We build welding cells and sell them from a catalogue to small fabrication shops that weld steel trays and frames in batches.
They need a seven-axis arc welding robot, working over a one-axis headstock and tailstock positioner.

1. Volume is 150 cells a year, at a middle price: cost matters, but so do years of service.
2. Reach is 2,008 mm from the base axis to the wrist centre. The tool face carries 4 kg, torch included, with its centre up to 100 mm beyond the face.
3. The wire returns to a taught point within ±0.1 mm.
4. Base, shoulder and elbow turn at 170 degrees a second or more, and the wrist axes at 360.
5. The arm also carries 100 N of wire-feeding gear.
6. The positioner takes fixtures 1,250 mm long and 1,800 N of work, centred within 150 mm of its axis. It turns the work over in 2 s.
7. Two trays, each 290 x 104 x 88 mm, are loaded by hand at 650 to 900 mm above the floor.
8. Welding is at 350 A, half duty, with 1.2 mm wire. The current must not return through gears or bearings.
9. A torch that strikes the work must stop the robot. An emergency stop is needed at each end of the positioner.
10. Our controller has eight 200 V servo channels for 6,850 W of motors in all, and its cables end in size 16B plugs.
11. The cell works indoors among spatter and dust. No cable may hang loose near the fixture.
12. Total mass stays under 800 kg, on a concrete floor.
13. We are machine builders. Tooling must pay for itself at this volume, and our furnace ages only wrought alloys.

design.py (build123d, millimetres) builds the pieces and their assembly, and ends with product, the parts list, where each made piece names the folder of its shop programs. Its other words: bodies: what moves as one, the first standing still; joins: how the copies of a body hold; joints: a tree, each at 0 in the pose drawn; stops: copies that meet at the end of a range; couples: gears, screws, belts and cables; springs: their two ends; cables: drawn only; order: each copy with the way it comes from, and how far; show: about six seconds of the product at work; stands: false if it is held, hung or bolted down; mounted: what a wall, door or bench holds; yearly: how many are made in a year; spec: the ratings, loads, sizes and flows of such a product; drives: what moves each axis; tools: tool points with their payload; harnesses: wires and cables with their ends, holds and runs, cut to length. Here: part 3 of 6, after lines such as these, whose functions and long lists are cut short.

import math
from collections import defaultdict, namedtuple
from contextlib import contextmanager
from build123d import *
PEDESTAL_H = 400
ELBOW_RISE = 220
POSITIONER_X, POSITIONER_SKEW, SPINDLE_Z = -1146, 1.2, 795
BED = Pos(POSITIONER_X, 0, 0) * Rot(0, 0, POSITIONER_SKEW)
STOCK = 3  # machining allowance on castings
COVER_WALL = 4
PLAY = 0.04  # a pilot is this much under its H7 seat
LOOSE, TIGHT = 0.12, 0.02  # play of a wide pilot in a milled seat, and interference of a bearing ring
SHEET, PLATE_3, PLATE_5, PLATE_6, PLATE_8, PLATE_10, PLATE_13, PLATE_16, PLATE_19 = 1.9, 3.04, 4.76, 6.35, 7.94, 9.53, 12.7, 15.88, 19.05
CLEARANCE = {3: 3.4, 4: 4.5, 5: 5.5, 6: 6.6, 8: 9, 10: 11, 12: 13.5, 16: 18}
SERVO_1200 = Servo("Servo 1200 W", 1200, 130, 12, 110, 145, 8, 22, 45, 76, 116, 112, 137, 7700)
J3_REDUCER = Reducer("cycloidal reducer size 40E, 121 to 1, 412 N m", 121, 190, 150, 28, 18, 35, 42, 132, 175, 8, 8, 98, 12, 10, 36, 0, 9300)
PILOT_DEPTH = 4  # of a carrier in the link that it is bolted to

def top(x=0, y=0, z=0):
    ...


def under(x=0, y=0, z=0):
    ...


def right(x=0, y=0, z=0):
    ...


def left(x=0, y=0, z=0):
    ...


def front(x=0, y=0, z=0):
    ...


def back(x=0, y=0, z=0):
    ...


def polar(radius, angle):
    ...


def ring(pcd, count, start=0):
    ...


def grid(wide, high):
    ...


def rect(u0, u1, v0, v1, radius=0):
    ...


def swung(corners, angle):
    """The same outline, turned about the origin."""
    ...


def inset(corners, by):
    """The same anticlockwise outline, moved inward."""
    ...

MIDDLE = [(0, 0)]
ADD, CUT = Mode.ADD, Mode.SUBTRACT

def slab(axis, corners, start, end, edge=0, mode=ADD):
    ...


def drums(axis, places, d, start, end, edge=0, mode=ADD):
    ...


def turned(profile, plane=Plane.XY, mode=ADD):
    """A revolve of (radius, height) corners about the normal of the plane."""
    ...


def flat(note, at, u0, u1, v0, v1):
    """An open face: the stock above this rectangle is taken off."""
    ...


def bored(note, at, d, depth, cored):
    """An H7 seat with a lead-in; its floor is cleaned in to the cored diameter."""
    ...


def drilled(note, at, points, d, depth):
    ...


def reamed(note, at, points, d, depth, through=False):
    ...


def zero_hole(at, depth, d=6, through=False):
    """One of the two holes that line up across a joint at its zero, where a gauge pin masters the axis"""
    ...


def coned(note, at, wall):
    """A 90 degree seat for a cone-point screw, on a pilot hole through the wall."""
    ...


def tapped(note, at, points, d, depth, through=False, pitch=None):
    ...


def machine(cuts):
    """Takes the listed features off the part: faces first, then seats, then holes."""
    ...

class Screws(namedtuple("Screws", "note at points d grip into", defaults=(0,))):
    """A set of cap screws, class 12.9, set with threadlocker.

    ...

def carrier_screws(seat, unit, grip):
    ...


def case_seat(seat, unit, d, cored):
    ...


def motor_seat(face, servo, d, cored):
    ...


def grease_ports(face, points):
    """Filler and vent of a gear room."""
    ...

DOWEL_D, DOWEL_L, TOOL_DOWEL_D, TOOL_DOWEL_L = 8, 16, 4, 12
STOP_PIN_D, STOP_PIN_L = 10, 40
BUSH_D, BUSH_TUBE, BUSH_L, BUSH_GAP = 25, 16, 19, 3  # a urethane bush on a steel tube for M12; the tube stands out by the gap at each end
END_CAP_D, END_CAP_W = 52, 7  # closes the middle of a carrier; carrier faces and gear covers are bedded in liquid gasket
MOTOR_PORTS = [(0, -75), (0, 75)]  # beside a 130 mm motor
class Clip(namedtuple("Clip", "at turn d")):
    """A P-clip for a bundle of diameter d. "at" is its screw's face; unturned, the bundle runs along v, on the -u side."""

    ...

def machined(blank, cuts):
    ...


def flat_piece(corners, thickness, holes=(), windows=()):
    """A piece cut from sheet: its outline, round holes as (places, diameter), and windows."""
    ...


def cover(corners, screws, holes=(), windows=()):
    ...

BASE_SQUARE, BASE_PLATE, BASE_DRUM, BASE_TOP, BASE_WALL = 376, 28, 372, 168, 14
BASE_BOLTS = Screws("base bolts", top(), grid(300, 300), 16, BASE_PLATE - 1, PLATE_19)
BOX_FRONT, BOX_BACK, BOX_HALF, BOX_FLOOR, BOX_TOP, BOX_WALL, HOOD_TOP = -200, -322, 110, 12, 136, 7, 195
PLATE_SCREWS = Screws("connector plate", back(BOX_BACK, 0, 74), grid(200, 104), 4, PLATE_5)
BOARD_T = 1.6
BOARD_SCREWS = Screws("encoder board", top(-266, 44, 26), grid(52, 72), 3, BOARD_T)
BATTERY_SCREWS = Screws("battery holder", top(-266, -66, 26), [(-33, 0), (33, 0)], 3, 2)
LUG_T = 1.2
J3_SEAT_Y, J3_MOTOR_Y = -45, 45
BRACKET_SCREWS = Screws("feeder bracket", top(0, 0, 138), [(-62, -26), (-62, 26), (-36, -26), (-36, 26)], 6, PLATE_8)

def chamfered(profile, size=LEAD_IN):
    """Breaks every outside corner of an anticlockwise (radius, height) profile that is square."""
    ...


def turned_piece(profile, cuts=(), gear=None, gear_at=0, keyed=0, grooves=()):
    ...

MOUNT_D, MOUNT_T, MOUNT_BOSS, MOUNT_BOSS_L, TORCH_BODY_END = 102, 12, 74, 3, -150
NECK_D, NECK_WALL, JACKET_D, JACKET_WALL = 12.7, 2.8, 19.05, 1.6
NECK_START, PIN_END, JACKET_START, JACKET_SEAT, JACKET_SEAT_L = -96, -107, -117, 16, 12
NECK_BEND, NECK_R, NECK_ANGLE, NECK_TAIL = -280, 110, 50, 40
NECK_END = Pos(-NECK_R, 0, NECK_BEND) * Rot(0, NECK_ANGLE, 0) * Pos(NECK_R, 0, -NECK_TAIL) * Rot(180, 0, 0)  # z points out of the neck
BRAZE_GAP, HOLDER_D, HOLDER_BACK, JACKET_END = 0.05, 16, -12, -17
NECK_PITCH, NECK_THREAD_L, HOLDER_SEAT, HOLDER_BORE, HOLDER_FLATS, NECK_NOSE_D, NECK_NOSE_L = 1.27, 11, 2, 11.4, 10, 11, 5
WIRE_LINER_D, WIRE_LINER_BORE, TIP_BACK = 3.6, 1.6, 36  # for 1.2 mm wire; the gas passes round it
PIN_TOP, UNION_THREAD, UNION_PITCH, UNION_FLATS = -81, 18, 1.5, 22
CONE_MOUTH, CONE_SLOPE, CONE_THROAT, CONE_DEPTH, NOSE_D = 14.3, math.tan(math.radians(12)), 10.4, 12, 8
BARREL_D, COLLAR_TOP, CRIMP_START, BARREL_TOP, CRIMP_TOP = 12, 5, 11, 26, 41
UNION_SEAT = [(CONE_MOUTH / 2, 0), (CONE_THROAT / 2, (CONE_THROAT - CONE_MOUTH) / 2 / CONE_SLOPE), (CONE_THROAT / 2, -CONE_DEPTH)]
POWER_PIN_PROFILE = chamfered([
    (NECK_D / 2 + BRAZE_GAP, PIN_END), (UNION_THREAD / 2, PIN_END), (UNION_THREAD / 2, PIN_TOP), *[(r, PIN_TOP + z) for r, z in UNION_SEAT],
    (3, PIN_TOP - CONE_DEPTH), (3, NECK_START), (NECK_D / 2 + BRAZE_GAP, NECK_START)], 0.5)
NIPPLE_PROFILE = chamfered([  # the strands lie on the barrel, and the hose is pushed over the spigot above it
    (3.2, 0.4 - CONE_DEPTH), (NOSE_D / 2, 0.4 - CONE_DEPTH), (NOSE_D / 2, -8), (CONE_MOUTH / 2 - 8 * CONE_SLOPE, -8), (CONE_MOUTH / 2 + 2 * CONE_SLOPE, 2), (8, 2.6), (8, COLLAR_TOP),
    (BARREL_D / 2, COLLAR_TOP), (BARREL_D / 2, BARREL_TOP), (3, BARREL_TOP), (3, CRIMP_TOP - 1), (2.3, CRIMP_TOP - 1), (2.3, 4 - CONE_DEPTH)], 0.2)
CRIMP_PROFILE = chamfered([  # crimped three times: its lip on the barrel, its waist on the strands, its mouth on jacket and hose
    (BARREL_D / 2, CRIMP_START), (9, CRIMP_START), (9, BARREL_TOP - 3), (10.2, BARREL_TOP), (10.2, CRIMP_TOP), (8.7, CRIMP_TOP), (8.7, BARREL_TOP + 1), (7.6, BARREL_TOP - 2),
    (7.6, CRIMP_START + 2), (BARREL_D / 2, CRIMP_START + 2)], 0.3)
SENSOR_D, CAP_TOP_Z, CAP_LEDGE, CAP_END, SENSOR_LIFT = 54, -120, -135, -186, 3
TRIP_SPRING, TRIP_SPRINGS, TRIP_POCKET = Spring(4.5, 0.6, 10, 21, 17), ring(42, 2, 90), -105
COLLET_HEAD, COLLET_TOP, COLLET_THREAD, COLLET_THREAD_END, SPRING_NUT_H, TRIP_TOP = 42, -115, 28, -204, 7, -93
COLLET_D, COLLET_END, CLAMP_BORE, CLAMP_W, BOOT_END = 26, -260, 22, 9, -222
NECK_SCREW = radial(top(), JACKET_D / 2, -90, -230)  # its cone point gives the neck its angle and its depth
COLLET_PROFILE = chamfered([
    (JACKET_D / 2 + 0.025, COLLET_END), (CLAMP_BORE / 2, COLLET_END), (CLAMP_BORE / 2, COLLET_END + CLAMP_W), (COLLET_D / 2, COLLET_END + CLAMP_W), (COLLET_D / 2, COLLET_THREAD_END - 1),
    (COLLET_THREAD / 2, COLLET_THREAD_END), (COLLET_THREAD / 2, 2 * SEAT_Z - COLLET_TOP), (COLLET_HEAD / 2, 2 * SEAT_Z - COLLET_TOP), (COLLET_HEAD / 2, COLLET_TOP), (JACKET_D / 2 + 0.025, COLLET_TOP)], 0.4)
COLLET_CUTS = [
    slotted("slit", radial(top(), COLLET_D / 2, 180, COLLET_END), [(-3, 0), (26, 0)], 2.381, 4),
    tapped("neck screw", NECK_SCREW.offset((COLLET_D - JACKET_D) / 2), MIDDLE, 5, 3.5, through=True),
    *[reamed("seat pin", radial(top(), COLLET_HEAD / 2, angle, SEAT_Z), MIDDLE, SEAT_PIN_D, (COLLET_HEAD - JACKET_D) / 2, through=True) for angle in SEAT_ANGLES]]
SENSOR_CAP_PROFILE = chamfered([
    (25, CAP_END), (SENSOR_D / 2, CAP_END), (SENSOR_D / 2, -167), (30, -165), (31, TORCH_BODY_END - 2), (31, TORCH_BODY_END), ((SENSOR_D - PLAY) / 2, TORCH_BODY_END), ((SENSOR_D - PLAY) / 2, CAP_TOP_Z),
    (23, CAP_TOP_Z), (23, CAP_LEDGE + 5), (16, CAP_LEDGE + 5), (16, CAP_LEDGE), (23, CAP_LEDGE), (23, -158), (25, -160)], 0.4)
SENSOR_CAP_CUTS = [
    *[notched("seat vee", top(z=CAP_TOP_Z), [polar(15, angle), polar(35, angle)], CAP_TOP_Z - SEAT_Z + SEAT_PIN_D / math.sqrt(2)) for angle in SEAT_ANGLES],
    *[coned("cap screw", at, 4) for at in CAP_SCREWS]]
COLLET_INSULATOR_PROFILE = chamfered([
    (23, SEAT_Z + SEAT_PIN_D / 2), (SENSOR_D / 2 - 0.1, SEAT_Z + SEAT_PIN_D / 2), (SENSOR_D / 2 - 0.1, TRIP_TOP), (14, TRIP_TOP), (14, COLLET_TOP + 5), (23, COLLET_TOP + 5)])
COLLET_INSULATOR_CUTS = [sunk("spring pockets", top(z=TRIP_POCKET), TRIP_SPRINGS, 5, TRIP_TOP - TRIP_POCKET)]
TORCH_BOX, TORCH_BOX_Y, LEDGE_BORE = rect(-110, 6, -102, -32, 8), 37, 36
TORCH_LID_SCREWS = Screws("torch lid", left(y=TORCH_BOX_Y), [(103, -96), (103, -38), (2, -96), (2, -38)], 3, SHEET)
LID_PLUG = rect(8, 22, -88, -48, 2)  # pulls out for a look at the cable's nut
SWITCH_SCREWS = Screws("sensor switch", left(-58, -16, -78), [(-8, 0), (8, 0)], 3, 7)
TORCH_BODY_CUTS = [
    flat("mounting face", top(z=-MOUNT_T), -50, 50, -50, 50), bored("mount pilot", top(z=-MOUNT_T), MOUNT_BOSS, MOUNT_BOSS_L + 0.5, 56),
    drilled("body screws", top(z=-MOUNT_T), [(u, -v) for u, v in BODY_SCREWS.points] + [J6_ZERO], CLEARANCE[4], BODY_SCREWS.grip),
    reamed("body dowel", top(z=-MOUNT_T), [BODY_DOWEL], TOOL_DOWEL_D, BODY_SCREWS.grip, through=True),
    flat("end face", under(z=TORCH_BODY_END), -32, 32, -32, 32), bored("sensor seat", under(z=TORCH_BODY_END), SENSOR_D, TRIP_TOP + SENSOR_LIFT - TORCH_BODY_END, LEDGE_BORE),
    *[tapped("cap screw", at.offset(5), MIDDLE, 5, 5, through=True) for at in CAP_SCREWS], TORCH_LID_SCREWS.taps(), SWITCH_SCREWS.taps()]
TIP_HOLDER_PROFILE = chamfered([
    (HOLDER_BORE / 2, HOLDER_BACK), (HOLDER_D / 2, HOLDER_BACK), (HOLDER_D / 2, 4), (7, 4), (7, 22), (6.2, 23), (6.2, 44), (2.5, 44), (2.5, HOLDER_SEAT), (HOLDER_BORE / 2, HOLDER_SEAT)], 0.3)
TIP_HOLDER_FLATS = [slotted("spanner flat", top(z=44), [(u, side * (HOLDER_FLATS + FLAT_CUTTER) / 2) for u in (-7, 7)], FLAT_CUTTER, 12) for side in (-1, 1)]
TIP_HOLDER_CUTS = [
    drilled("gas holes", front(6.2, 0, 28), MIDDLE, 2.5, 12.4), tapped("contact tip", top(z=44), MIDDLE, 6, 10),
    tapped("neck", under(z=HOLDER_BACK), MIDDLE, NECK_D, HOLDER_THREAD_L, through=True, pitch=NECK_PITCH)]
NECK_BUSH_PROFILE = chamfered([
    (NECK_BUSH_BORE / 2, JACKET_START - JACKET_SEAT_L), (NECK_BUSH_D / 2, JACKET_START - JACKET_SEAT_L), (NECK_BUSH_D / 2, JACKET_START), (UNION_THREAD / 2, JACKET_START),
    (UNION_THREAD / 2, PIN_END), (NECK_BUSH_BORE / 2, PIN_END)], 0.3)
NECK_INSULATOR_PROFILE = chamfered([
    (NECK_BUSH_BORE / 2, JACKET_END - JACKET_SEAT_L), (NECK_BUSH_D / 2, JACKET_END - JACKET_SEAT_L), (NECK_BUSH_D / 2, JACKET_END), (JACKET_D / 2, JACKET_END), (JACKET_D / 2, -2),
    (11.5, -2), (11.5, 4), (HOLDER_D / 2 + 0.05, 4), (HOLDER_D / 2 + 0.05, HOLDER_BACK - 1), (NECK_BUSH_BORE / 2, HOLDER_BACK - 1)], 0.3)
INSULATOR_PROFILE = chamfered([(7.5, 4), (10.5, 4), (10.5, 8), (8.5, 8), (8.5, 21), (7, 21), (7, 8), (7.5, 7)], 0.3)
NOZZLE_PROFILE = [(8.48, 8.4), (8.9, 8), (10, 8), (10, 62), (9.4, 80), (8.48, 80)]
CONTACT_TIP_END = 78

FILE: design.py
def torch_body_casting():
    core, ledge = SENSOR_D / 2 - STOCK, TRIP_TOP + SENSOR_LIFT
    with BuildPart() as body:
        turned([(0, STOCK - MOUNT_T), (50, STOCK - MOUNT_T), (50, -MOUNT_T - 8), (37, -MOUNT_T - 8, 3), (35, -90), (31, TORCH_BODY_END), (31, TORCH_BODY_END - STOCK), (0, TORCH_BODY_END - STOCK)])
        slab("y", TORCH_BOX, -26, TORCH_BOX_Y, edge=(4, 0))
        slab("y", [(-10, -90), (-46, -90), (-42, -128, 5), (-10, -134)], -16, 16, edge=3)
        # rooms: the switch lies in the box, and a spanner reaches the cable's nut through it
        slab("y", rect(-105, -12, ledge - 1, -44, 5), -21, 40, mode=CUT)
        slab("y", rect(-30, 0, ledge + 6, -46, 5), 0, 40, mode=CUT)
        slab("y", rect(-96, -38, -97, -37, 5), -21, 40, mode=CUT)
        turned([(0, 0), (28, 0), (28, ledge + 6, 2), (LEDGE_BORE / 2, ledge + 6), (LEDGE_BORE / 2, ledge - STOCK), (core, ledge - STOCK), (core, -160), (0, -160)], mode=CUT)
        slab("z", rect(-4, 4, -25, 25, 2), ledge - 2 * STOCK, TRIP_POCKET + TRIP_SPRING.fitted, mode=CUT)  # seats of the trip springs
        slab("z", [(-12, -22), (-12, 22), (-21, 16), (-26, 6), (-26, -6), (-21, -16)], ledge - 2 * STOCK, ledge + 6, mode=CUT)  # the ledge is open under the switch's lever
        x, y, z = SWITCH_SCREWS.at.origin
        slab("y", rect(x - 14, x + 14, z - 6, z + 6, 4), -23, y)
    return body.part


def make_torch_body():
    return machined(torch_body_casting(), TORCH_BODY_CUTS)


def make_torch_lid():
    return cover([(-x, z, r) for x, z, r in inset(TORCH_BOX, 1)], TORCH_LID_SCREWS, windows=[LID_PLUG])


def make_lid_plug():
    with BuildPart() as plug:
        slab("z", LID_PLUG, -2, SHEET)
        slab("z", inset(LID_PLUG, -0.5), -2, -0.1)
        slab("z", inset(LID_PLUG, -2), SHEET, SHEET + 2.5, edge=(0, 1))
    return plug.part


def make_sensor_switch():
    """Its leaf lever rests on the collet insulator."""
    x, y, z = SWITCH_SCREWS.at.origin
    reach, drop = x + 17, TRIP_TOP - z
    with BuildPart() as switch:
        slab("z", rect(-12, 20, -5, 5, 1), 0, SWITCH_SCREWS.grip)
        slab("z", [(8, -4.6), (reach + 5, -8), (reach, drop + 0.6), (reach - 2, drop + 3), (reach - 2.4, drop + 2.8), (reach, drop), (reach + 5.2, -8.4), (8, -5)], 2, 5)
        drums("z", SWITCH_SCREWS.points, 3.1, 0, SWITCH_SCREWS.grip, mode=CUT)
    return switch.part


def make_sensor_cap():
    return turned_piece(SENSOR_CAP_PROFILE, SENSOR_CAP_CUTS)


def make_neck_collet():
    return turned_piece(COLLET_PROFILE, COLLET_CUTS)


def make_collet_insulator():
    return turned_piece(COLLET_INSULATOR_PROFILE, COLLET_INSULATOR_CUTS)


def make_spring_nut():
    with BuildPart() as nut:
        turned(rect(COLLET_THREAD / 2, 21, 0, SPRING_NUT_H))
        with PolarLocations(21, 4):
            Box(5, 6.5, 20, mode=CUT)
    return nut.part


def make_sensor_boot():
    grip, lip = SENSOR_D / 2 - 0.6, COLLET_D / 2 - 0.3  # stretched over cap and collet
    return turned_piece([(lip, BOOT_END), (25, BOOT_END, 4), (25.5, -202), (28, -200), (29, -180), (grip, -178), (grip, CAP_END), (26, -199), (23.5, -201), (23, BOOT_END + 2, 2), (lip, BOOT_END + 2)])


def make_neck_clamp():
    bolt = [(-19, CLAMP_W / 2)]
    with BuildPart() as clamp:
        drums("z", MIDDLE, COLLET_D, 0, CLAMP_W)
        slab("z", rect(-24, 0, -4, 4, 1), 0, CLAMP_W)
        drums("z", MIDDLE, CLAMP_BORE, 0, CLAMP_W, mode=CUT)
        slab("z", rect(-25, 0, -1.2, 1.2), 0, CLAMP_W, mode=CUT)
        for d, start, end in ((4, -9, 4), (7, 4, 8), (7, -7, -4)):
            drums("y", bolt, d, start, end)
    return clamp.part


def make_power_pin():
    return turned_piece(POWER_PIN_PROFILE)


def make_cable_nipple():
    return turned_piece(NIPPLE_PROFILE)


def make_crimp_sleeve():
    return turned_piece(CRIMP_PROFILE)


def make_union_nut():
    with BuildPart() as nut:
        with BuildSketch(top(z=-8)):
            RegularPolygon(UNION_FLATS / 2, 6, major_radius=False)
            Circle(BARREL_D / 2 + 0.1, mode=CUT)
        extrude(amount=15.5)
        drums("z", MIDDLE, UNION_THREAD, -8, COLLAR_TOP, mode=CUT)
    return nut.part


def swan_neck(d, bore, start, beyond=0):
    """A tube along the neck's centre line, from the height "start" to "beyond" the neck's end."""
    with BuildPart() as tube:
        with BuildLine(Plane.XZ):
            Line((0, start), (0, NECK_BEND))
            bend = CenterArc((-NECK_R, NECK_BEND), NECK_R, 0, -NECK_ANGLE)
            Line(bend @ 1, tuple((NECK_END * Pos(0, 0, beyond)).position)[::2])
        with BuildSketch(top(z=start)):
            Circle(d / 2)
            Circle(bore / 2, mode=CUT)
        sweep()
    return tube.part


STRAIGHT_END = under(z=NECK_BEND - math.radians(NECK_ANGLE) * NECK_R - NECK_TAIL)  # the neck's end before it is bent
NECK_NOSE = [(NECK_NOSE_D / 2, HOLDER_SEAT), (NECK_NOSE_D / 2, HOLDER_SEAT - NECK_NOSE_L + 0.8), (NECK_D / 2, HOLDER_SEAT - NECK_NOSE_L)]


def straight_neck(d, bore, start, beyond):
    return turned_piece(rect(bore / 2, d / 2, STRAIGHT_END.offset(beyond).origin.Z, start))


def torch_neck(tube, end):
    bore, shoulder = NECK_D - 2 * NECK_WALL, HOLDER_SEAT - NECK_NOSE_L
    with BuildPart() as neck:
        add(tube(NECK_D, bore, NECK_START, shoulder))
        turned([*NECK_NOSE, (bore / 2, shoulder), (bore / 2, HOLDER_SEAT)], end)
    return neck.part


def make_torch_neck():
    return torch_neck(swan_neck, Plane(NECK_END))


def make_neck_sleeving():
    return swan_neck(JACKET_D - 2 * JACKET_WALL - 0.1, NECK_D + 0.1, JACKET_START - JACKET_SEAT_L, JACKET_END - JACKET_SEAT_L)


def jacket_cuts(end):
    return [coned("neck screw", NECK_SCREW, JACKET_WALL), *[reamed("bush seat", at, MIDDLE, JACKET_SEAT, JACKET_SEAT_L, through=True) for at in (top(z=JACKET_START), end.offset(JACKET_END))]]


def neck_jacket(tube, end):
    return machined(tube(JACKET_D, JACKET_D - 2 * JACKET_WALL, JACKET_START, JACKET_END), jacket_cuts(end))


def make_neck_jacket():
    return neck_jacket(swan_neck, Plane(NECK_END))


def make_wire_liner():
    """The neck's liner is caught between contact tip and cable nipple, where the cable's liner butts on it; the gas passes the flats of its collar."""
    start = PIN_TOP - CONE_DEPTH + 0.3
    with BuildPart() as liner:
        drums("z", MIDDLE, 5.9, NECK_START, start)
        slab("z", rect(-3, 3, -1.9, 1.9), NECK_START, start, mode=Mode.INTERSECT)
        drums("z", MIDDLE, WIRE_LINER_BORE, NECK_START, start, mode=CUT)
        add(swan_neck(WIRE_LINER_D, WIRE_LINER_BORE, NECK_START, TIP_BACK))
    return liner.part


def make_neck_bush():
    return turned_piece(NECK_BUSH_PROFILE)


def make_neck_insulator():
    return turned_piece(NECK_INSULATOR_PROFILE)


def make_tip_holder():
    return turned_piece(TIP_HOLDER_PROFILE, TIP_HOLDER_FLATS + TIP_HOLDER_CUTS)


def make_nozzle_insulator():
    return turned_piece(INSULATOR_PROFILE)


def make_gas_nozzle():
    return turned_piece(NOZZLE_PROFILE)


def make_contact_tip():
    return turned_piece([(0.65, TIP_BACK + 2), (1.2, TIP_BACK), (3, TIP_BACK), (3, 44), (4, 44), (4, 68), (2.5, CONTACT_TIP_END), (0.65, CONTACT_TIP_END)])


# ---------------------------------------------------------------- feeder bracket, feeder and gas valve
BRACKET = BRACKET_SCREWS.at
BRACKET_TOP = top(z=PLATE_8)
FEEDER_SCREWS = Screws("feeder", BRACKET_TOP, [(-82, -54), (-82, 34), (-160, -54), (-160, 34)], 5, 8)
VALVE_BOX_INNER, VALVE_BOX_OUTER = 16, 72  # the wire's conduit and its coupling run straight past the inner wall
VALVE_BOX_SCREWS = Screws("valve box", BRACKET_TOP, [(x, VALVE_BOX_INNER - 15) for x in (-230, -320)], 5, 5)
VALVE_SCREWS = Screws("gas valve", BRACKET_TOP, [(-319, 28), (-319, 60)], 4, 3)
VALVE_IN, VALVE_OUT, FEEDER_GAS = (47, 13), (33, 13), (13, 22)  # push-in ports
VALVE_SOCKET, FEEDER_SOCKET = front(-276, 46, 40), front(-66, -14, 49)  # M8 and M12
BRACKET_CLIP = Clip(top(-18, 0, PLATE_8), 180, 12)
HOSE_CLIP = Clip(top(-125, 52, PLATE_8), -90, 6)
BRACKET_CUTS = [screws.taps(through=PLATE_8) for screws in (FEEDER_SCREWS, VALVE_BOX_SCREWS, VALVE_SCREWS, BRACKET_CLIP.screws, HOSE_CLIP.screws)]
FEED_Z = ELBOW_RISE - BRACKET.origin.Z - PLATE_8  # the wire runs along the J4 axis
FEED_OUTLET = front(-38, 0, FEED_Z)  # the mouth of the torch cable's seat
FEEDER_NOSE_D, BOOT_MOUTH = 36, 17  # the insulated nose of the torch block, and the far end of the boot on it


def feeder_bracket_blank():
    corners = [(6, -44, 6), (6, 44, 6), (-90, 44, 20), (-108, 62, 10), (-186, 62, 20), (-200, 76, 10), (-344, 76, 6), (-344, -25, 6), (-216, -25, 20), (-176, -66, 10), (-66, -66, 10), (-44, -44, 20)]
    return flat_piece(corners, PLATE_8, [(BRACKET_SCREWS.points, CLEARANCE[6])])


def make_feeder_bracket():
    return machined(feeder_bracket_blank(), BRACKET_CUTS)


SPARE_SOCKET = front(-268, 45, 104)
VALVE_BOX_CUTS = [flat("joint face", under(), -340, -210, -VALVE_BOX_OUTER, 23 - VALVE_BOX_INNER), *VALVE_BOX_SCREWS.in_cover(), tapped("spare socket", SPARE_SOCKET, MIDDLE, 12, 10, through=True),
                  tapped("bracket holes", left(y=VALVE_BOX_OUTER), [(284, 122), (224, 64), (224, 22)], 4, COVER_WALL, through=True)]


def valve_box_casting():
    shape = [(-340, -STOCK, 0), (-210, -STOCK, 0), (-210, 76, 7), (-268, 76, 3), (-268, 136, 7), (-340, 136, 7)]
    with BuildPart() as box:
        slab("y", shape, VALVE_BOX_INNER, VALVE_BOX_OUTER)
        slab("z", rect(-330, -220, VALVE_BOX_INNER - 23, VALVE_BOX_INNER + 2, 4), -STOCK, VALVE_BOX_SCREWS.grip + 2)
        slab("y", [(-336, -STOCK), (-214, -STOCK), *inset(shape, COVER_WALL)[2:]], VALVE_BOX_INNER + COVER_WALL, VALVE_BOX_OUTER - COVER_WALL, mode=CUT)
        slab("x", rect(VALVE_BOX_INNER + 5, 62, -15, 60, 8), -216, -205, mode=CUT)
        drums("x", [tuple(SPARE_SOCKET.origin)[1:]], 24, SPARE_SOCKET.origin.X - 10, SPARE_SOCKET.origin.X - 2)
    return box.part


def make_valve_box():
    return machined(valve_box_casting(), VALVE_BOX_CUTS)


def make_socket_cap():
    return turned_piece([(0, -10), (6, -10), (6, 0), (14, 0), (14, 14), (17, 14), (17, 44, 5), (0, 44)])


def make_gas_valve():
    with BuildPart() as valve:
        slab("z", rect(-326, -286, 22, 66, 3), 0, 3)
        slab("z", rect(-312, -280, 24, 59, 2), 0, 24)
        slab("z", rect(-310, -282, 31, 58, 5), 24, 58)
        turned(rect(0, 4, -8, 0), VALVE_SOCKET)
        drums("x", [VALVE_IN, VALVE_OUT], 13, -282, -270)
        drums("z", VALVE_SCREWS.points, CLEARANCE[4], 0, 3, mode=CUT)
    return valve.part


def make_wire_feeder():
    with BuildPart() as feeder:
        slab("z", rect(-168, -74, -62, 42, 6), 0, FEEDER_SCREWS.grip)
        slab("y", rect(-168, -74, 6, 108, 10), -22, 20, edge=3)
        drums("y", [(-121, 52)], 60, -96, -20, edge=(6, 0))  # motor
        drums("y", [(x, FEED_Z + z) for x in (-140, -102) for z in (-16, 16)], 30, 18, 28, edge=(0, 2))  # feed rolls
        drums("z", [(-121, 0)], 18, 106, 126, edge=(0, 3))  # pressure knob
        slab("y", rect(-137, -105, 100, 116, 3), 12, 17)  # tie bridge of the gas hose
        slab("y", rect(-133, -109, 108, 113), 11, 18, mode=CUT)
        turned(rect(0, 6, -10, 0), FEEDER_SOCKET)
        drums("x", [(0, FEED_Z)], FEEDER_NOSE_D, -76, -50, edge=(0, 2))
        turned([(0, -14), (UNION_THREAD / 2, -14), (UNION_THREAD / 2, 0), *UNION_SEAT, (0, -CONE_DEPTH)], FEED_OUTLET)
        drums("x", [(0, FEED_Z)], 18, -184, -166, edge=(2, 0))
        drums("x", [FEEDER_GAS], 11, -174, -166)
        drums("z", FEEDER_SCREWS.points, CLEARANCE[5], 0, 8, mode=CUT)
    return feeder.part


def make_feeder_boot():
    """Covers the live nut, nipple and crimp, from the feeder's nose to the cable's jacket; it is slid back for the spanner"""
    grip, mouth, wall = FEEDER_NOSE_D / 2 - 0.3, BOOT_MOUTH / 2, 2
    inside = [(grip, -32), (grip, 8), (12, 24), (12, CRIMP_TOP + 2), (mouth, CRIMP_TOP + 10), (mouth, CRIMP_TOP + 22)]
    return turned_piece([*[(r + wall, z) for r, z in inside], *reversed(inside)])


# ---------------------------------------------------------------- connector plate, board and battery
SOCKET_U = (-54, -2)  # signal and power, across the connector plate
SOCKET_HOLES, SOCKET_FLANGE = grid(32, 103), 5.5  # heavy-duty bulkhead housing, size 16B
SOCKET_SCREWS = Screws("sockets", top(z=PLATE_5), [(u + du, dv) for u in SOCKET_U for du, dv in SOCKET_HOLES], 4, SOCKET_FLANGE, PLATE_5)
WELD_SOCKET_AT, GAS_INLET_AT = (58, 18), (58, -20)
CONNECTOR_PLATE_CUTS = [SOCKET_SCREWS.taps(through=PLATE_5)]
BOARD_W, BOARD_H, BOARD_HOLE = 62, 82, 3.2
ENCODER_HEADERS = {f"J{n + 1}": (-10 + 20 * (n % 2), 18 - 11 * (n // 2)) for n in range(7)}
CONTROL_HEADER, BATTERY_HEADER = (0, 31), (0, -34)


def socket_window(u, v):
    return rect(u - 17.5, u + 17.5, v - 41, v + 41, 3)


def connector_plate_blank():
    holes = [([WELD_SOCKET_AT], 20.4), ([GAS_INLET_AT], 14.4)]
    return cover(rect(-BOX_HALF, BOX_HALF, -62, 62, 8), PLATE_SCREWS, holes, [socket_window(u, 0) for u in SOCKET_U])


def make_connector_plate():
    return machined(connector_plate_blank(), CONNECTOR_PLATE_CUTS)


def make_encoder_board():
    return flat_piece(rect(-BOARD_W / 2, BOARD_W / 2, -BOARD_H / 2, BOARD_H / 2), BOARD_T, [(BOARD_SCREWS.points, BOARD_HOLE)])


def make_battery_pack():
    with BuildPart() as pack:
        slab("z", rect(-38, 38, -10, 10, 4), 0, 2)
        slab("x", rect(-16, 16, 1, 19, 7), -27, 27, edge=1)
        drums("z", BATTERY_SCREWS.points, CLEARANCE[3], 0, 2, mode=CUT)
    return pack.part


def make_panel_socket():
    with BuildPart() as socket:
        slab("z", rect(-22, 22, -56.5, 56.5, 4), 0, SOCKET_FLANGE)
        slab("z", rect(-21, 21, -46.5, 46.5, 5), SOCKET_FLANGE, 29, edge=(0, 2))
        slab("z", rect(-17, 17, -40, 40, 3), -12, 0)
        drums("x", [(-28, 18), (28, 18)], 9, -25, 25)  # pins of the locking levers
        slab("z", rect(-17, 17, -42, 42, 3), 16, 29, mode=CUT)
        drums("z", SOCKET_HOLES, CLEARANCE[4], 0, SOCKET_FLANGE, mode=CUT)
    return socket.part


def bulkhead(thread, head, proud, bore, blind=False):
    floor = [(bore / 2, 0), (0, 0), (0, -18)] if blind else [(bore / 2, -18)]
    return turned_piece([*floor, (thread / 2, -18), (thread / 2, 0), (head / 2, 0), (head / 2, proud - 2), (head / 2 - 2, proud), (bore / 2, proud)])


def hexagon_nut(d, flats, high):
    with BuildPart() as nut:
        with BuildSketch():
            RegularPolygon(flats / 2, 6, major_radius=False)
            Circle(d / 2, mode=CUT)
        extrude(amount=high)
    return nut.part


# ---------------------------------------------------------------- pedestal
FOOT_SQUARE, ANCHOR_SQUARE, COLUMN_SQUARE, COLUMN_BEND, RIB_SPACING = 490, 423, 350, 16, 224
COLUMN_H = PEDESTAL_H - PLATE_16 - PLATE_19
PEDESTAL_WINDOW = rect(-72, 72, 316, 352, 5)
PEDESTAL_TOP_CUTS = [tapped("base bolts", top(z=PLATE_19), BASE_BOLTS.points, 16, PLATE_19, through=True)]


def make_pedestal_foot():
    half = FOOT_SQUARE / 2
    return flat_piece(rect(-half, half, -half, half, 20), PLATE_16, [(grid(ANCHOR_SQUARE, ANCHOR_SQUARE), 16), (MIDDLE, 240)])


def make_pedestal_shell():
    half, inner, outer_r = COLUMN_SQUARE / 2, COLUMN_SQUARE / 2 - PLATE_10, COLUMN_BEND + PLATE_10
    with BuildPart() as shell:
        slab("z", [(-half, 0), (-half, -half, outer_r), (half, -half, outer_r), (half, 0), (inner, 0), (inner, -inner, COLUMN_BEND), (-inner, -inner, COLUMN_BEND), (-inner, 0)], 0, COLUMN_H)
        slab("y", PEDESTAL_WINDOW, -half, -inner, mode=CUT)
    return shell.part


def make_pedestal_rib():
    return flat_piece([(0, 0), (68, 0), (68, 12), (12, COLUMN_H), (0, COLUMN_H)], PLATE_10)


def pedestal_top_blank():
    half = BASE_SQUARE / 2
    return flat_piece(rect(-half, half, -half, half, 30), PLATE_19, [(MIDDLE, 120)])


def make_pedestal_top():
    return machined(pedestal_top_blank(), PEDESTAL_TOP_CUTS)


# ---------------------------------------------------------------- positioner frame
Tube = namedtuple("Tube", "wide high wall corner")
RAIL, POST, COLUMN, BEAM = Tube(76.2, 101.6, 3.2, 7), Tube(190.5, 190.5, 6.35, 14), Tube(165.1, 165.1, 9.5, 16), Tube(101.6, 50.8, 4.8, 8)
RAIL_X, RAIL_START, RAIL_END = 148, -938, 1158
HEAD_Y, TAIL_Y, DECK_LONG, MID_FOOT_Y, ANCHOR_X = 1000, -780, 316, -92, 240
RAIL_L, CROSS_L = RAIL_END - RAIL_START, 2 * RAIL_X - RAIL.wide
DECK_Z = PLATE_13 + RAIL.high
STOCK_FOOT, SHIM_T = 492, 2  # a pack of shims at each bolt brings the two stocks in line within 0.2
CAP_TOP = STOCK_FOOT - SHIM_T
POST_L = CAP_TOP - PLATE_16 - DECK_Z - PLATE_8
STOCK_BOLTS = grid(252, 180)


def box_tube(tube, length):
    half_w, half_h = tube.wide / 2, tube.high / 2
    outside = rect(-half_w, half_w, -half_h, half_h, tube.corner)
    return flat_piece(outside, length, windows=[inset(outside, tube.wall)])


def make_frame_rail():
    return box_tube(RAIL, RAIL_L)


def make_cross_member():
    return box_tube(RAIL, CROSS_L)


def make_rail_cap():
    return flat_piece(rect(-RAIL.wide / 2, RAIL.wide / 2, -RAIL.high / 2, RAIL.high / 2, RAIL.corner), PLATE_3)


def make_frame_post():
    return box_tube(POST, POST_L)


def make_frame_foot():
    return flat_piece(rect(-270, 270, -44, 44, 16), PLATE_13, [([(-ANCHOR_X, 0), (ANCHOR_X, 0)], 16)])


def make_middle_foot():
    half = [(170, -150, 8), (170, -44, 8), (270, -44, 16), (270, 44, 16), (170, 44, 8), (170, 150, 8)]
    return flat_piece(half + [(-x, -y, r) for x, y, r in half], PLATE_13, [([(-ANCHOR_X, 0), (ANCHOR_X, 0)], 16)])


def make_deck_plate():
    return flat_piece(rect(-150, 150, -DECK_LONG / 2 + 8, DECK_LONG / 2 - 8, 5), PLATE_8, [(MIDDLE, 60)])


def make_post_cap():
    return flat_piece(rect(-164, 164, -128, 128, 8), PLATE_16, [(STOCK_BOLTS, CLEARANCE[16]), (MIDDLE, 60)])


def make_shim_pack():
    return flat_piece(rect(-22, 22, -25, 25, 3), SHIM_T, windows=[rect(-9, 9, -9, 40, 8)])


# ---------------------------------------------------------------- headstock; its origin lies on the axis, in the front face
HEAD_FRONT, HEAD_HALF, HEAD_LONG, HEAD_WALL = 862, 148, 270, 10
HEAD_FOOT = STOCK_FOOT - SPINDLE_Z
HEADSTOCK = BED * Pos(0, HEAD_FRONT, SPINDLE_Z)
HEAD_SEAT, HEAD_MOTOR = right(), left(y=J3_MOTOR_Y - J3_SEAT_Y)
HEAD_BOLTS = Screws("post bolts", under(0, HEAD_Y - HEAD_FRONT, HEAD_FOOT), STOCK_BOLTS, 16, PLATE_16 + SHIM_T)
FRONT_PLATE_SCREWS = Screws("front plate", HEAD_SEAT, grid(260, 260), 8, PLATE_13)
REAR_COVER_SCREWS = Screws("rear cover", left(0, HEAD_LONG, -80), [*grid(240, 350), (-120, 0), (120, 0)], 5, PLATE_5)
EYE_BOLTS = Screws("eye bolts", top(0, 48, HEAD_HALF), [(-110, 0), (110, 0)], 16, 0)
HEAD_BOX_SCREWS = Screws("start box", top(-60, 160, HEAD_HALF), [(-50, 42), (50, 42)], 4, 3)
RETURN_BOX_SCREWS = Screws("return box", front(HEAD_HALF, 118, -44), [(0, -58), (0, 58)], 5, 5)
GROMMET_HOLE, GROMMET_X, GROMMET_Z = 30, -33, 17
# The brush holders stay on the front plate. A worn brush is unscrewed backward with its spring and cap, and comes out by the rear cover
BRUSH_R, BRUSH_ANGLES, BRUSH_HOLDER_D, BRUSH_HOLDER_BACK, BRUSH_CAP, BRUSH_CAP_L, BRUSH_TAIL = 119, (240, 300), 42, -30, 36, 10, 52
BRUSHES = [polar(BRUSH_R, angle) for angle in BRUSH_ANGLES]
BRUSH_EARS = [(0, -31), (0, 31)]
BRUSH_SCREWS = Screws("brush holders", top(z=PLATE_13), [at for angle in BRUSH_ANGLES for at in swung([(BRUSH_R + u, v) for u, v in BRUSH_EARS], angle)], 5, 5)
HEAD_PORTS = grease_ports(HEAD_MOTOR, MOTOR_PORTS)
BRUSH_COVER_SCREWS = Screws("brush cover", back(-HEAD_HALF, 160, -40), grid(168, 76), 5, SHEET)
INDEX_SCREWS = Screws("index plate", top(0, 9, HEAD_HALF), [(-10, 0), (10, 0)], 5, PLATE_8)
HEAD_EARTH_SCREW = Screws("earth lug", left(-77, HEAD_MOTOR.origin.Y, 0), MIDDLE, 5, LUG_T)

HEADSTOCK_CUTS = [
    flat("foot", HEAD_BOLTS.at, -HEAD_HALF, HEAD_HALF, -140, 142), HEAD_BOLTS.taps(through=28),
    flat("front face", HEAD_SEAT, -HEAD_HALF, HEAD_HALF, -HEAD_HALF, HEAD_HALF), *case_seat(HEAD_SEAT, J3_REDUCER, 0, 130)[1:], FRONT_PLATE_SCREWS.taps(),
    *motor_seat(HEAD_MOTOR, SERVO_1200, 180, 90), REAR_COVER_SCREWS.taps(through=HEAD_WALL),
    EYE_BOLTS.taps(through=30), HEAD_BOX_SCREWS.taps(), RETURN_BOX_SCREWS.taps(through=HEAD_WALL),
    BRUSH_COVER_SCREWS.taps(through=HEAD_WALL), INDEX_SCREWS.taps(),
    HEAD_PORTS.taps(through=24), HEAD_EARTH_SCREW.taps(), drilled("return terminal", RETURN_BOX_SCREWS.at, MIDDLE, 20.5, HEAD_WALL)]
HEAD_TAG_HOLES = tapped("tag holes", right(y=2), [(-92, -252), (-92, -274)], 4, 5)


def headstock_casting():
    half, wall = HEAD_HALF, HEAD_WALL
    side = [(2, HEAD_FOOT - STOCK, 0), (HEAD_LONG, HEAD_FOOT - STOCK, 0), (HEAD_LONG, 112, 12), (HEAD_LONG - 50, half, 12), (2, half, 0)]
    with BuildPart() as housing:
        slab("x", side, -half, half)
        slab("z", rect(-half, half, 2, HEAD_LONG, 12), HEAD_FOOT - 5, half + 5, mode=Mode.INTERSECT)
        slab("y", rect(2 - half, half - 2, 2 - half, half - 2, 10), -STOCK, 14)
        slab("x", [(14, HEAD_FOOT + 12, 8), (HEAD_LONG - wall, HEAD_FOOT + 12, 8), (HEAD_LONG - wall, 107, 8), (HEAD_LONG - 53, half - wall, 8), (14, half - wall, 8)],
             wall - half, half - wall, edge=5, mode=CUT)
        turned([(0, -10), (98, -10), (98, -26), (86, -40), (86, -HEAD_MOTOR.origin.Y - STOCK), (0, -HEAD_MOTOR.origin.Y - STOCK)], HEAD_SEAT)
        drums("z", [(x, HEAD_BOLTS.at.origin.Y + y) for x, y in STOCK_BOLTS], 36, HEAD_FOOT, HEAD_FOOT + 28)
        drums("z", [(x, 48) for x, y in EYE_BOLTS.points], 36, half - 30, half - 5)
        drums("y", FRONT_PLATE_SCREWS.points, 24, 5, 26)
        turned([(0, 10), (72, 10), (72, -26), (65, -26), (65, -66, 8), (45, -66), (45, -100), (0, -100)], HEAD_SEAT, CUT)
        drums("y", BRUSHES, BRUSH_HOLDER_D + 4, -10, 40, mode=CUT)
        slab("x", rect(74, 212, 82, half - 2, 12), 2 - half, -110)  # the sling pocket in the top edge, with the seat of a hook
        slab("x", rect(84, 196, 92, half + 10, 8), -half - 1, -120, mode=CUT)
        drums("y", [(-133, 128)], 14, 190, 205, mode=CUT)
        for y in (14, HEAD_LONG - 54):  # foot pads
            slab("x", rect(y, y + 40, HEAD_FOOT + 1, HEAD_FOOT + 70, 5), -half - 3, 2 - half)
        drums("y", [(0, -70), (0, 70)], 21, 45, 66, mode=CUT)  # under the grease ports
        slab("y", rect(-108, 108, -245, 100, 30), HEAD_LONG - 15, HEAD_LONG + 5, mode=CUT)
        for side_x in (-half - 4, half - 2):
            slab("x", rect(22, 110, 24, 72, 6), side_x, side_x + 6)  # sling pads
        slab("x", rect(88, 232, -72, -8, 12), -half - 1, wall + 1 - half, mode=CUT)  # behind the brush cover
        slab("x", rect(75, 200, HEAD_FOOT + 8, HEAD_FOOT + 50, 8), -half - 1, 3 - half, mode=CUT)  # sunk field
    return housing.part


def make_headstock_housing():
    return machined(headstock_casting(), [*HEADSTOCK_CUTS, HEAD_TAG_HOLES])


FRONT_PLATE_CUTS = [BRUSH_SCREWS.taps(through=PLATE_13)]
HEAD_SOCKET_SCREWS = Screws("socket", top(0, -100, PLATE_5), SOCKET_HOLES, 4, SOCKET_FLANGE, PLATE_5)
REAR_COVER_CUTS = [HEAD_SOCKET_SCREWS.taps(through=PLATE_5)]


def front_plate_blank():
    half = HEAD_HALF - 2
    side = [(half, -half, 10), (half, -18, 3), (half + 10, -18, 3), (half + 10, 18, 3), (half, 18, 3), (half, half, 10)]
    notches = [swung(rect(60, BRUSH_R + BRUSH_HOLDER_D / 2 + 1, -BRUSH_HOLDER_D / 2 - 1, BRUSH_HOLDER_D / 2 + 1, 16), angle) for angle in BRUSH_ANGLES]
    return cover(side + swung(side, 180), FRONT_PLATE_SCREWS, [(MIDDLE, J3_REDUCER.od + 2)], notches)


def make_front_plate():
    return machined(front_plate_blank(), FRONT_PLATE_CUTS)


def rear_cover_blank():
    return cover(rect(-130, 130, -185, 187, 10), REAR_COVER_SCREWS, windows=[socket_window(0, HEAD_SOCKET_SCREWS.at.origin.Y)])


def make_brush_cover():
    return cover(rect(-92, 92, -46, 46, 6), BRUSH_COVER_SCREWS)


def make_rear_cover():
    return machined(rear_cover_blank(), REAR_COVER_CUTS)


RETURN_BOX_CUTS = [flat("joint face", under(), -60, 60, -66, 66), *RETURN_BOX_SCREWS.in_cover()]


def return_box_casting():
    shape, high = rect(-60, 60, -42, 42, 8), 128
    with BuildPart() as box:
        slab("z", shape, -STOCK, high, edge=(0, 3))
        slab("z", rect(-14, 14, -66, 66, 5), -STOCK, RETURN_BOX_SCREWS.grip + 2)
        slab("z", inset(shape, COVER_WALL), -STOCK, high - COVER_WALL, edge=(0, 3), mode=CUT)
        drums("y", [(GROMMET_X, GROMMET_Z)], GROMMET_HOLE, -45, -35, mode=CUT)  # the work lead comes in from below; the box lifts off over it
        slab("y", rect(GROMMET_X - GROMMET_HOLE / 2, GROMMET_X + GROMMET_HOLE / 2, -STOCK, GROMMET_Z), -45, -35, mode=CUT)
    return box.part


def make_return_box():
    return machined(return_box_casting(), RETURN_BOX_CUTS)


# The head faceplate is insulated from the reducer, and the tail of the fixture hangs in urethane bushes: the welding current can leave only by the brushes.
HEAD_PLATE_D, HEAD_PLATE_T, HEAD_PCD, TAIL_PLATE_D, TAIL_PLATE_T, TAIL_PCD = 276, 25, 244, 210, 18, 166
PLATE_INSULATOR_D, PLATE_INSULATOR_T, HEAD_WEB, BOLT_SLEEVE_D, BOLT_COLLAR_T = 140, 3, 8, 12.5, 2
HEAD_PLATE_Z = J3_REDUCER.face + PLATE_INSULATOR_T
HEAD_PLATE_SCREWS = carrier_screws(HEAD_SEAT, J3_REDUCER, PLATE_INSULATOR_T + HEAD_WEB)
TAIL_PLATE_SCREWS = Screws("faceplate", top(), ring(J3_REDUCER.out_pcd, 6, 30), 10, 6.5)
RING_SCREWS = Screws("collector ring", under(z=-PILOT_DEPTH), ring(178, 8), 6, PLATE_5)  # inside the brushes' track
HEAD_FIXTURE_BOLTS = Screws("fixture", top(z=HEAD_PLATE_T), ring(HEAD_PCD, 8, -22.5)[:6], 12, PLATE_13)
TAIL_FIXTURE_BOLTS = Screws("fixture", top(z=TAIL_PLATE_T), ring(TAIL_PCD, 8, -22.5)[:6], 12, BUSH_L)
FIXTURE_DOWELS, FIXTURE_BOLT_L, TABLE_ZERO = ring(HEAD_PCD, 2, 90), 35, 8
PULL_DOWEL_L = 20  # the fixture's dowels end at the head disc's face, and are drawn by their threads before the fixture is lifted out
BRUSH_D, BRUSH_L = 32, HEAD_PLATE_Z - PILOT_DEPTH - PLATE_5 - PLATE_13  # 22 A a cm2 at 350 A
PLATE_INSULATOR_PROFILE = chamfered([
    (END_CAP_D / 2, 0), (J3_REDUCER.carrier / 2, 0), (J3_REDUCER.carrier / 2, -PILOT_DEPTH), ((PLATE_INSULATOR_D - PLAY) / 2, -PILOT_DEPTH),
    ((PLATE_INSULATOR_D - PLAY) / 2, PLATE_INSULATOR_T), (END_CAP_D / 2, PLATE_INSULATOR_T)])
HEAD_PLATE_PROFILE = chamfered([
    (END_CAP_D / 2, 0), (PLATE_INSULATOR_D / 2, 0), (PLATE_INSULATOR_D / 2, -PILOT_DEPTH), (HEAD_PLATE_D / 2, -PILOT_DEPTH), (HEAD_PLATE_D / 2, HEAD_PLATE_T),
    (63, HEAD_PLATE_T), (63, HEAD_WEB), (END_CAP_D / 2, HEAD_WEB)])
TAIL_PLATE_PROFILE = chamfered([
    (26, 0), (J3_REDUCER.carrier / 2, 0), (J3_REDUCER.carrier / 2, -PILOT_DEPTH), (TAIL_PLATE_D / 2, -PILOT_DEPTH), (TAIL_PLATE_D / 2, TAIL_PLATE_T), (26, TAIL_PLATE_T)], 1)


def sleeve_holes(thick):
    return drilled("bolt sleeves", top(z=thick), HEAD_PLATE_SCREWS.points, BOLT_SLEEVE_D + 0.3, thick)


PLATE_INSULATOR_CUTS = [sleeve_holes(PLATE_INSULATOR_T)]
HEAD_PLATE_CUTS = [
    HEAD_FIXTURE_BOLTS.taps(through=HEAD_PLATE_T + PILOT_DEPTH), sleeve_holes(HEAD_WEB), reamed("fixture dowels", HEAD_FIXTURE_BOLTS.at, FIXTURE_DOWELS, DOWEL_D, DOWEL_L / 2),
    RING_SCREWS.taps(), zero_hole(left(0, HEAD_PLATE_D / 2, TABLE_ZERO), 8)]
TAIL_PLATE_CUTS = [TAIL_PLATE_SCREWS.seats(11.5), TAIL_PLATE_SCREWS.holes(), TAIL_FIXTURE_BOLTS.taps(through=TAIL_PLATE_T + PILOT_DEPTH)]
INDEX_REACH = INDEX_SCREWS.at.origin.Y + HEAD_PLATE_Z + TABLE_ZERO
INDEX_CUTS = [zero_hole(top(0, -INDEX_REACH, PLATE_8), PLATE_8, through=True)]


def make_faceplate_insulator():
    return turned_piece(PLATE_INSULATOR_PROFILE, PLATE_INSULATOR_CUTS)


def make_bolt_sleeve():
    r = BOLT_SLEEVE_D / 2
    return turned_piece([(5.1, -10), (r, -10), (r, 0), (11.5, 0), (11.5, BOLT_COLLAR_T), (5.1, BOLT_COLLAR_T)])


def make_head_faceplate():
    return turned_piece(HEAD_PLATE_PROFILE, HEAD_PLATE_CUTS)


def make_tail_faceplate():
    return turned_piece(TAIL_PLATE_PROFILE, TAIL_PLATE_CUTS)


def make_collector_ring():
    with BuildPart() as track:
        drums("z", MIDDLE, HEAD_PLATE_D - 4, 0, PLATE_5)
        drums("z", MIDDLE, 160, 0, PLATE_5, mode=CUT)
        drums("z", RING_SCREWS.points, CLEARANCE[6], 0, PLATE_5, mode=CUT)
    return track.part


def index_plate_blank():
    half = [(9, -INDEX_REACH - 8, 4), (9, -22, 3), (18, -22, 3), (18, 9, 3)]
    return cover(half + [(-x, y, r) for x, y, r in reversed(half)], INDEX_SCREWS)


def make_index_plate():
    return machined(index_plate_blank(), INDEX_CUTS)


def make_brush_holder():
    with BuildPart() as holder:
        drums("z", MIDDLE, BRUSH_HOLDER_D, BRUSH_HOLDER_BACK, BRUSH_L - 4)
        slab("z", rect(-12, 12, -39, 39, 8), 0, BRUSH_SCREWS.grip)
        drums("z", MIDDLE, BRUSH_D + 0.2, BRUSH_HOLDER_BACK, BRUSH_L, mode=CUT)
        drums("z", MIDDLE, BRUSH_CAP, BRUSH_HOLDER_BACK, BRUSH_HOLDER_BACK + BRUSH_CAP_L + 3, mode=CUT)
        drums("z", BRUSH_EARS, CLEARANCE[BRUSH_SCREWS.d], 0, BRUSH_SCREWS.grip, mode=CUT)
    return holder.part


def make_return_brush():
    with BuildPart() as brush:
        drums("z", MIDDLE, BRUSH_D, -4, BRUSH_L)
        drums("z", MIDDLE, 20, BRUSH_HOLDER_BACK, -4)  # spring and pigtail
        drums("z", MIDDLE, BRUSH_CAP, BRUSH_HOLDER_BACK, BRUSH_HOLDER_BACK + BRUSH_CAP_L)
        drums("z", MIDDLE, BRUSH_CAP + 3, BRUSH_HOLDER_BACK - 2, BRUSH_HOLDER_BACK)
        with BuildSketch(under(z=BRUSH_HOLDER_BACK)):
            RegularPolygon(9.5, 6, major_radius=False)
        extrude(amount=12)
        drums("z", MIDDLE, 12, -BRUSH_TAIL, BRUSH_HOLDER_BACK)
    return brush.part


def make_return_terminal():
    with BuildPart() as terminal:
        turned([(0, -36), (5, -36), (5, -20), (10, -20), (10, 0), (16, 0), (16, 20), (5, 20), (5, 38), (0, 38)])
        for z in (-33, 25):  # the nuts over the lugs
            with Locations((0, 0, z)):
                add(hexagon_nut(9, 16, 8))
    return terminal.part


# ---------------------------------------------------------------- tailstock; its origin lies on the axis, in the middle of the column
TAILSTOCK = BED * Pos(0, TAIL_Y + 8, SPINDLE_Z)
TAIL_FOOT_Z, TAIL_TOP = STOCK_FOOT + PLATE_16 - SPINDLE_Z, 148
TAIL_COLUMN_L = TAIL_TOP - TAIL_FOOT_Z
SPINDLE_D, SPINDLE_BORE, TAIL_BEARING_OD, TAIL_BEARING_W = 80, 52, 125, 22  # ball bearing 6016
CARTRIDGE_D, CARTRIDGE_SPIGOT, CARTRIDGE_T = 196, 132, 14
CARTRIDGE_SCREWS = Screws("bearing cartridge", top(), [(0, -85), (0, 85)], 8, 5)
CARTRIDGE_PROFILE = chamfered([
    (57, -12), ((CARTRIDGE_SPIGOT - LOOSE) / 2, -12), ((CARTRIDGE_SPIGOT - LOOSE) / 2, 0), (CARTRIDGE_D / 2, 0), (CARTRIDGE_D / 2, CARTRIDGE_T),
    ((TAIL_BEARING_OD - TIGHT) / 2, CARTRIDGE_T), ((TAIL_BEARING_OD - TIGHT) / 2, CARTRIDGE_T - TAIL_BEARING_W), (57, CARTRIDGE_T - TAIL_BEARING_W)])
CARTRIDGE_CUTS = [
    CARTRIDGE_SCREWS.seats(9), CARTRIDGE_SCREWS.holes(), tapped("jacking holes", top(z=CARTRIDGE_T), grid(118, 118), 8, CARTRIDGE_T, through=True),
    *[flat("side flat", side(way * COLUMN.wide / 2), -56, 56, -1, CARTRIDGE_T + 1)._replace(depth=(CARTRIDGE_D - COLUMN.wide) / 2) for side, way in ((front, 1), (back, -1))]]
COLUMN_FACES = [right(y=-COLUMN.high / 2), left(y=COLUMN.high / 2)]
TAIL_COLUMN_CUTS = [cut for face in COLUMN_FACES for cut in (bored("cartridge seat", face, CARTRIDGE_SPIGOT, COLUMN.wall + 1, 0), CARTRIDGE_SCREWS._replace(at=face).taps(through=COLUMN.wall))]
BEARING_SPAN = COLUMN.high / 2 + PLATE_5 + CARTRIDGE_T  # from the column's middle to each bearing's outer face
SPINDLE_FACE, SPINDLE_END = BEARING_SPAN + 22, -BEARING_SPAN - 28
SPINDLE_PROFILE = chamfered([  # tight in the front bearing; the rear one slides, so that the lock nut sets the play
    (SPINDLE_BORE / 2, SPINDLE_END), ((SPINDLE_D - TIGHT) / 2, SPINDLE_END), ((SPINDLE_D - TIGHT) / 2, BEARING_SPAN - TAIL_BEARING_W - 2),
    ((SPINDLE_D + TIGHT) / 2, BEARING_SPAN - TAIL_BEARING_W), ((SPINDLE_D + TIGHT) / 2, BEARING_SPAN), (46, BEARING_SPAN), (46, BEARING_SPAN + 6),
    ((J3_REDUCER.carrier - PLAY) / 2, BEARING_SPAN + 6), ((J3_REDUCER.carrier - PLAY) / 2, SPINDLE_FACE), (SPINDLE_BORE / 2, SPINDLE_FACE)], 1)
SPINDLE_CUTS = [TAIL_PLATE_SCREWS._replace(at=top(z=SPINDLE_FACE)).taps(through=16), tapped("rotary union", under(z=SPINDLE_END), ring(65, 6), 5, 8)]


def make_tailstock_foot():
    return flat_piece(rect(-167, 167, -129, 129, 4), PLATE_16, [(STOCK_BOLTS, CLEARANCE[16]), (MIDDLE, 60)])


def make_tailstock_column():
    with BuildPart() as column:
        with Locations((0, 0, TAIL_FOOT_Z)):
            add(box_tube(COLUMN, TAIL_COLUMN_L))
        machine(TAIL_COLUMN_CUTS)
    return column.part


TAIL_BOX_SCREWS = Screws("start box", top(0, -44, PLATE_6), [(-50, 42), (50, 42)], 4, 3)
TAIL_CAP_CUTS = [TAIL_BOX_SCREWS.taps(through=PLATE_6)]


def tailstock_cap_blank():
    half = COLUMN.wide / 2
    return flat_piece(rect(-half, half, -half, half, COLUMN.corner), PLATE_6)


def make_tailstock_cap():
    return machined(tailstock_cap_blank(), TAIL_CAP_CUTS)


def make_tailstock_gusset():
    return flat_piece([(0, 0), (52, 0), (52, 10), (10, 88), (0, 88)], PLATE_10)


def make_cartridge_pad():
    with BuildPart() as pad:
        drums("z", MIDDLE, CARTRIDGE_D + 8, 0, PLATE_5)
        slab("z", rect(-COLUMN.wide / 2, COLUMN.wide / 2, -CARTRIDGE_D, CARTRIDGE_D), 0, PLATE_5, mode=Mode.INTERSECT)
        drums("z", MIDDLE, CARTRIDGE_SPIGOT + 2, 0, PLATE_5, mode=CUT)
        drums("z", CARTRIDGE_SCREWS.points, CLEARANCE[8], 0, PLATE_5, mode=CUT)
    return pad.part


def make_bearing_cartridge():
    return turned_piece(CARTRIDGE_PROFILE, CARTRIDGE_CUTS)


def make_tailstock_spindle():
    return turned_piece(SPINDLE_PROFILE, SPINDLE_CUTS)


def make_lock_nut():
    with BuildPart() as nut:
        turned([(SPINDLE_D / 2, 0), (46, 0), (52.5, 4), (52.5, 15), (SPINDLE_D / 2, 15)])
        with PolarLocations(52.5, 4):
            Box(7, 8, 40, mode=CUT)
    return nut.part


START_BOX_H = 60


def make_start_box():
    with BuildPart() as box:
        slab("z", rect(-74, 74, -34, 34, 4), 0, START_BOX_H, edge=(0, 2))
        slab("z", rect(-60, 60, 20, 50, 4), 0, 3)
        drums("z", TAIL_BOX_SCREWS.points, CLEARANCE[4], 0, 3, mode=CUT)
    return box.part


def make_stop_button():
    return turned_piece([(0, 0), (13, 0), (13, 14), (10, 14), (10, 17), (15, 17), (15, 30, 3), (0, 30)])


def make_push_button():
    with BuildPart() as button:
        slab("z", rect(-16, 16, -16, 16, 3), 0, 6)
        slab("z", rect(-12, 12, -12, 12, 3), 6, 12, edge=(0, 1.5))
    return button.part


def make_box_gland():
    return turned_piece([(0, 0), (14, 0), (14, 6), (11, 6), (11, 22, 4), (0, 22)])


# ---------------------------------------------------------------- fixture and work
HEAD_FACE = HEAD_FRONT - HEAD_PLATE_Z - HEAD_PLATE_T
TAIL_FACE = TAIL_Y + 8 + SPINDLE_FACE + TAIL_PLATE_T + BUSH_GAP  # the gap lets the tail disc tilt, and the beam grow with heat
BEAM_L = HEAD_FACE - TAIL_FACE - 2 * PLATE_13
TABLE_TOP = 752
TRAY_X, TRAY_Y, TRAY_L, TRAY_W, TRAY_H = 24, (-130, 132), 290, 104, 88
TOGGLE_REACH, TOGGLE_Y = 50, (*TRAY_Y, 400, 560)
TOGGLE_X = TRAY_X - TRAY_L / 2 - TOGGLE_REACH  # each clamp pushes its tray against a stop
STOPS = [(-64, -296, 90), (-48, 630, 90), (186, 640, 90), (210, 470, 0)]  # x, y, turn; for other work
TRAY_PINS = [(TRAY_X + u, y + v) for y in TRAY_Y for u, v in grid(230, TRAY_W + STOP_PIN_D + 0.3)]  # each tray drops between four pins
CONTACT_SCREWS = Screws("contact pad", under(0, 46, PLATE_13), [(-16, 0), (16, 0)], 6, PLATE_13, 7.5)
TOGGLE_SCREWS = Screws("toggle clamps", top(), grid(36, 40), 6, 3)
TABLE = [*rect(-112, 256, -350, 700, 6),
         *[corner for y in reversed(TOGGLE_Y) for corner in ((-112, y + 32, 6), (TOGGLE_X - 36, y + 32, 6), (TOGGLE_X - 36, y - 32, 6), (-112, y - 32, 6))]]
TABLE_CUTS = [tapped("toggle clamps", top(z=PLATE_10), [(TOGGLE_X + u, y + v) for y in TOGGLE_Y for u, v in TOGGLE_SCREWS.points], 6, PLATE_10, through=True),
              reamed("tray pins", top(z=PLATE_10), TRAY_PINS, STOP_PIN_D, PLATE_10, through=True)]
# The head disc and the tray stops are faced after welding, and these faces stay bare for the welding current.
WELD_STOCK = PLATE_16 - PLATE_13
HEAD_DISC_CUTS = [
    flat("contact face", top(z=PLATE_13), *[side * HEAD_PLATE_D / 2 for side in (-1, 1, -1, 1)])._replace(depth=WELD_STOCK),
    HEAD_FIXTURE_BOLTS._replace(at=top()).holes(), reamed("fixture dowels", top(z=PLATE_13), FIXTURE_DOWELS, DOWEL_D, PLATE_13, through=True)]
STOP_OUTLINE = [(-36, 0), (36, 0), (36, 72, 10), (-36, 72, 4)]
TRAY_STOP_CUTS = [flat("contact face", top(z=PLATE_13), -37, 37, -1, 73)._replace(depth=WELD_STOCK), CONTACT_SCREWS.holes()]
CONTACT_PAD_CUTS = [CONTACT_SCREWS._replace(at=top(z=PLATE_8)).taps(through=PLATE_8)]


def head_disc_blank():
    with BuildPart() as disc:
        drums("z", MIDDLE, HEAD_PLATE_D - 4, 0, PLATE_16)
    return disc.part


def make_head_disc():
    return machined(head_disc_blank(), HEAD_DISC_CUTS)


def make_tail_disc():
    with BuildPart() as disc:
        drums("z", MIDDLE, TAIL_PLATE_D - 4, 0, PLATE_13)
        slab("z", rect(-66, 66, -116, 0, 4), 0, PLATE_13)  # the skirt takes the beam's whole end and its weld
        drums("z", TAIL_FIXTURE_BOLTS.points, BUSH_D, 0, PLATE_13, mode=CUT)
    return disc.part


def make_fixture_beam():
    return box_tube(BEAM, BEAM_L)


def fixture_table_blank():
    return flat_piece(TABLE, PLATE_10, windows=[rect(70, 160, 260, 560, 15)])


def make_fixture_table():
    return machined(fixture_table_blank(), TABLE_CUTS)


def make_fixture_stop():
    return flat_piece(STOP_OUTLINE, PLATE_13)
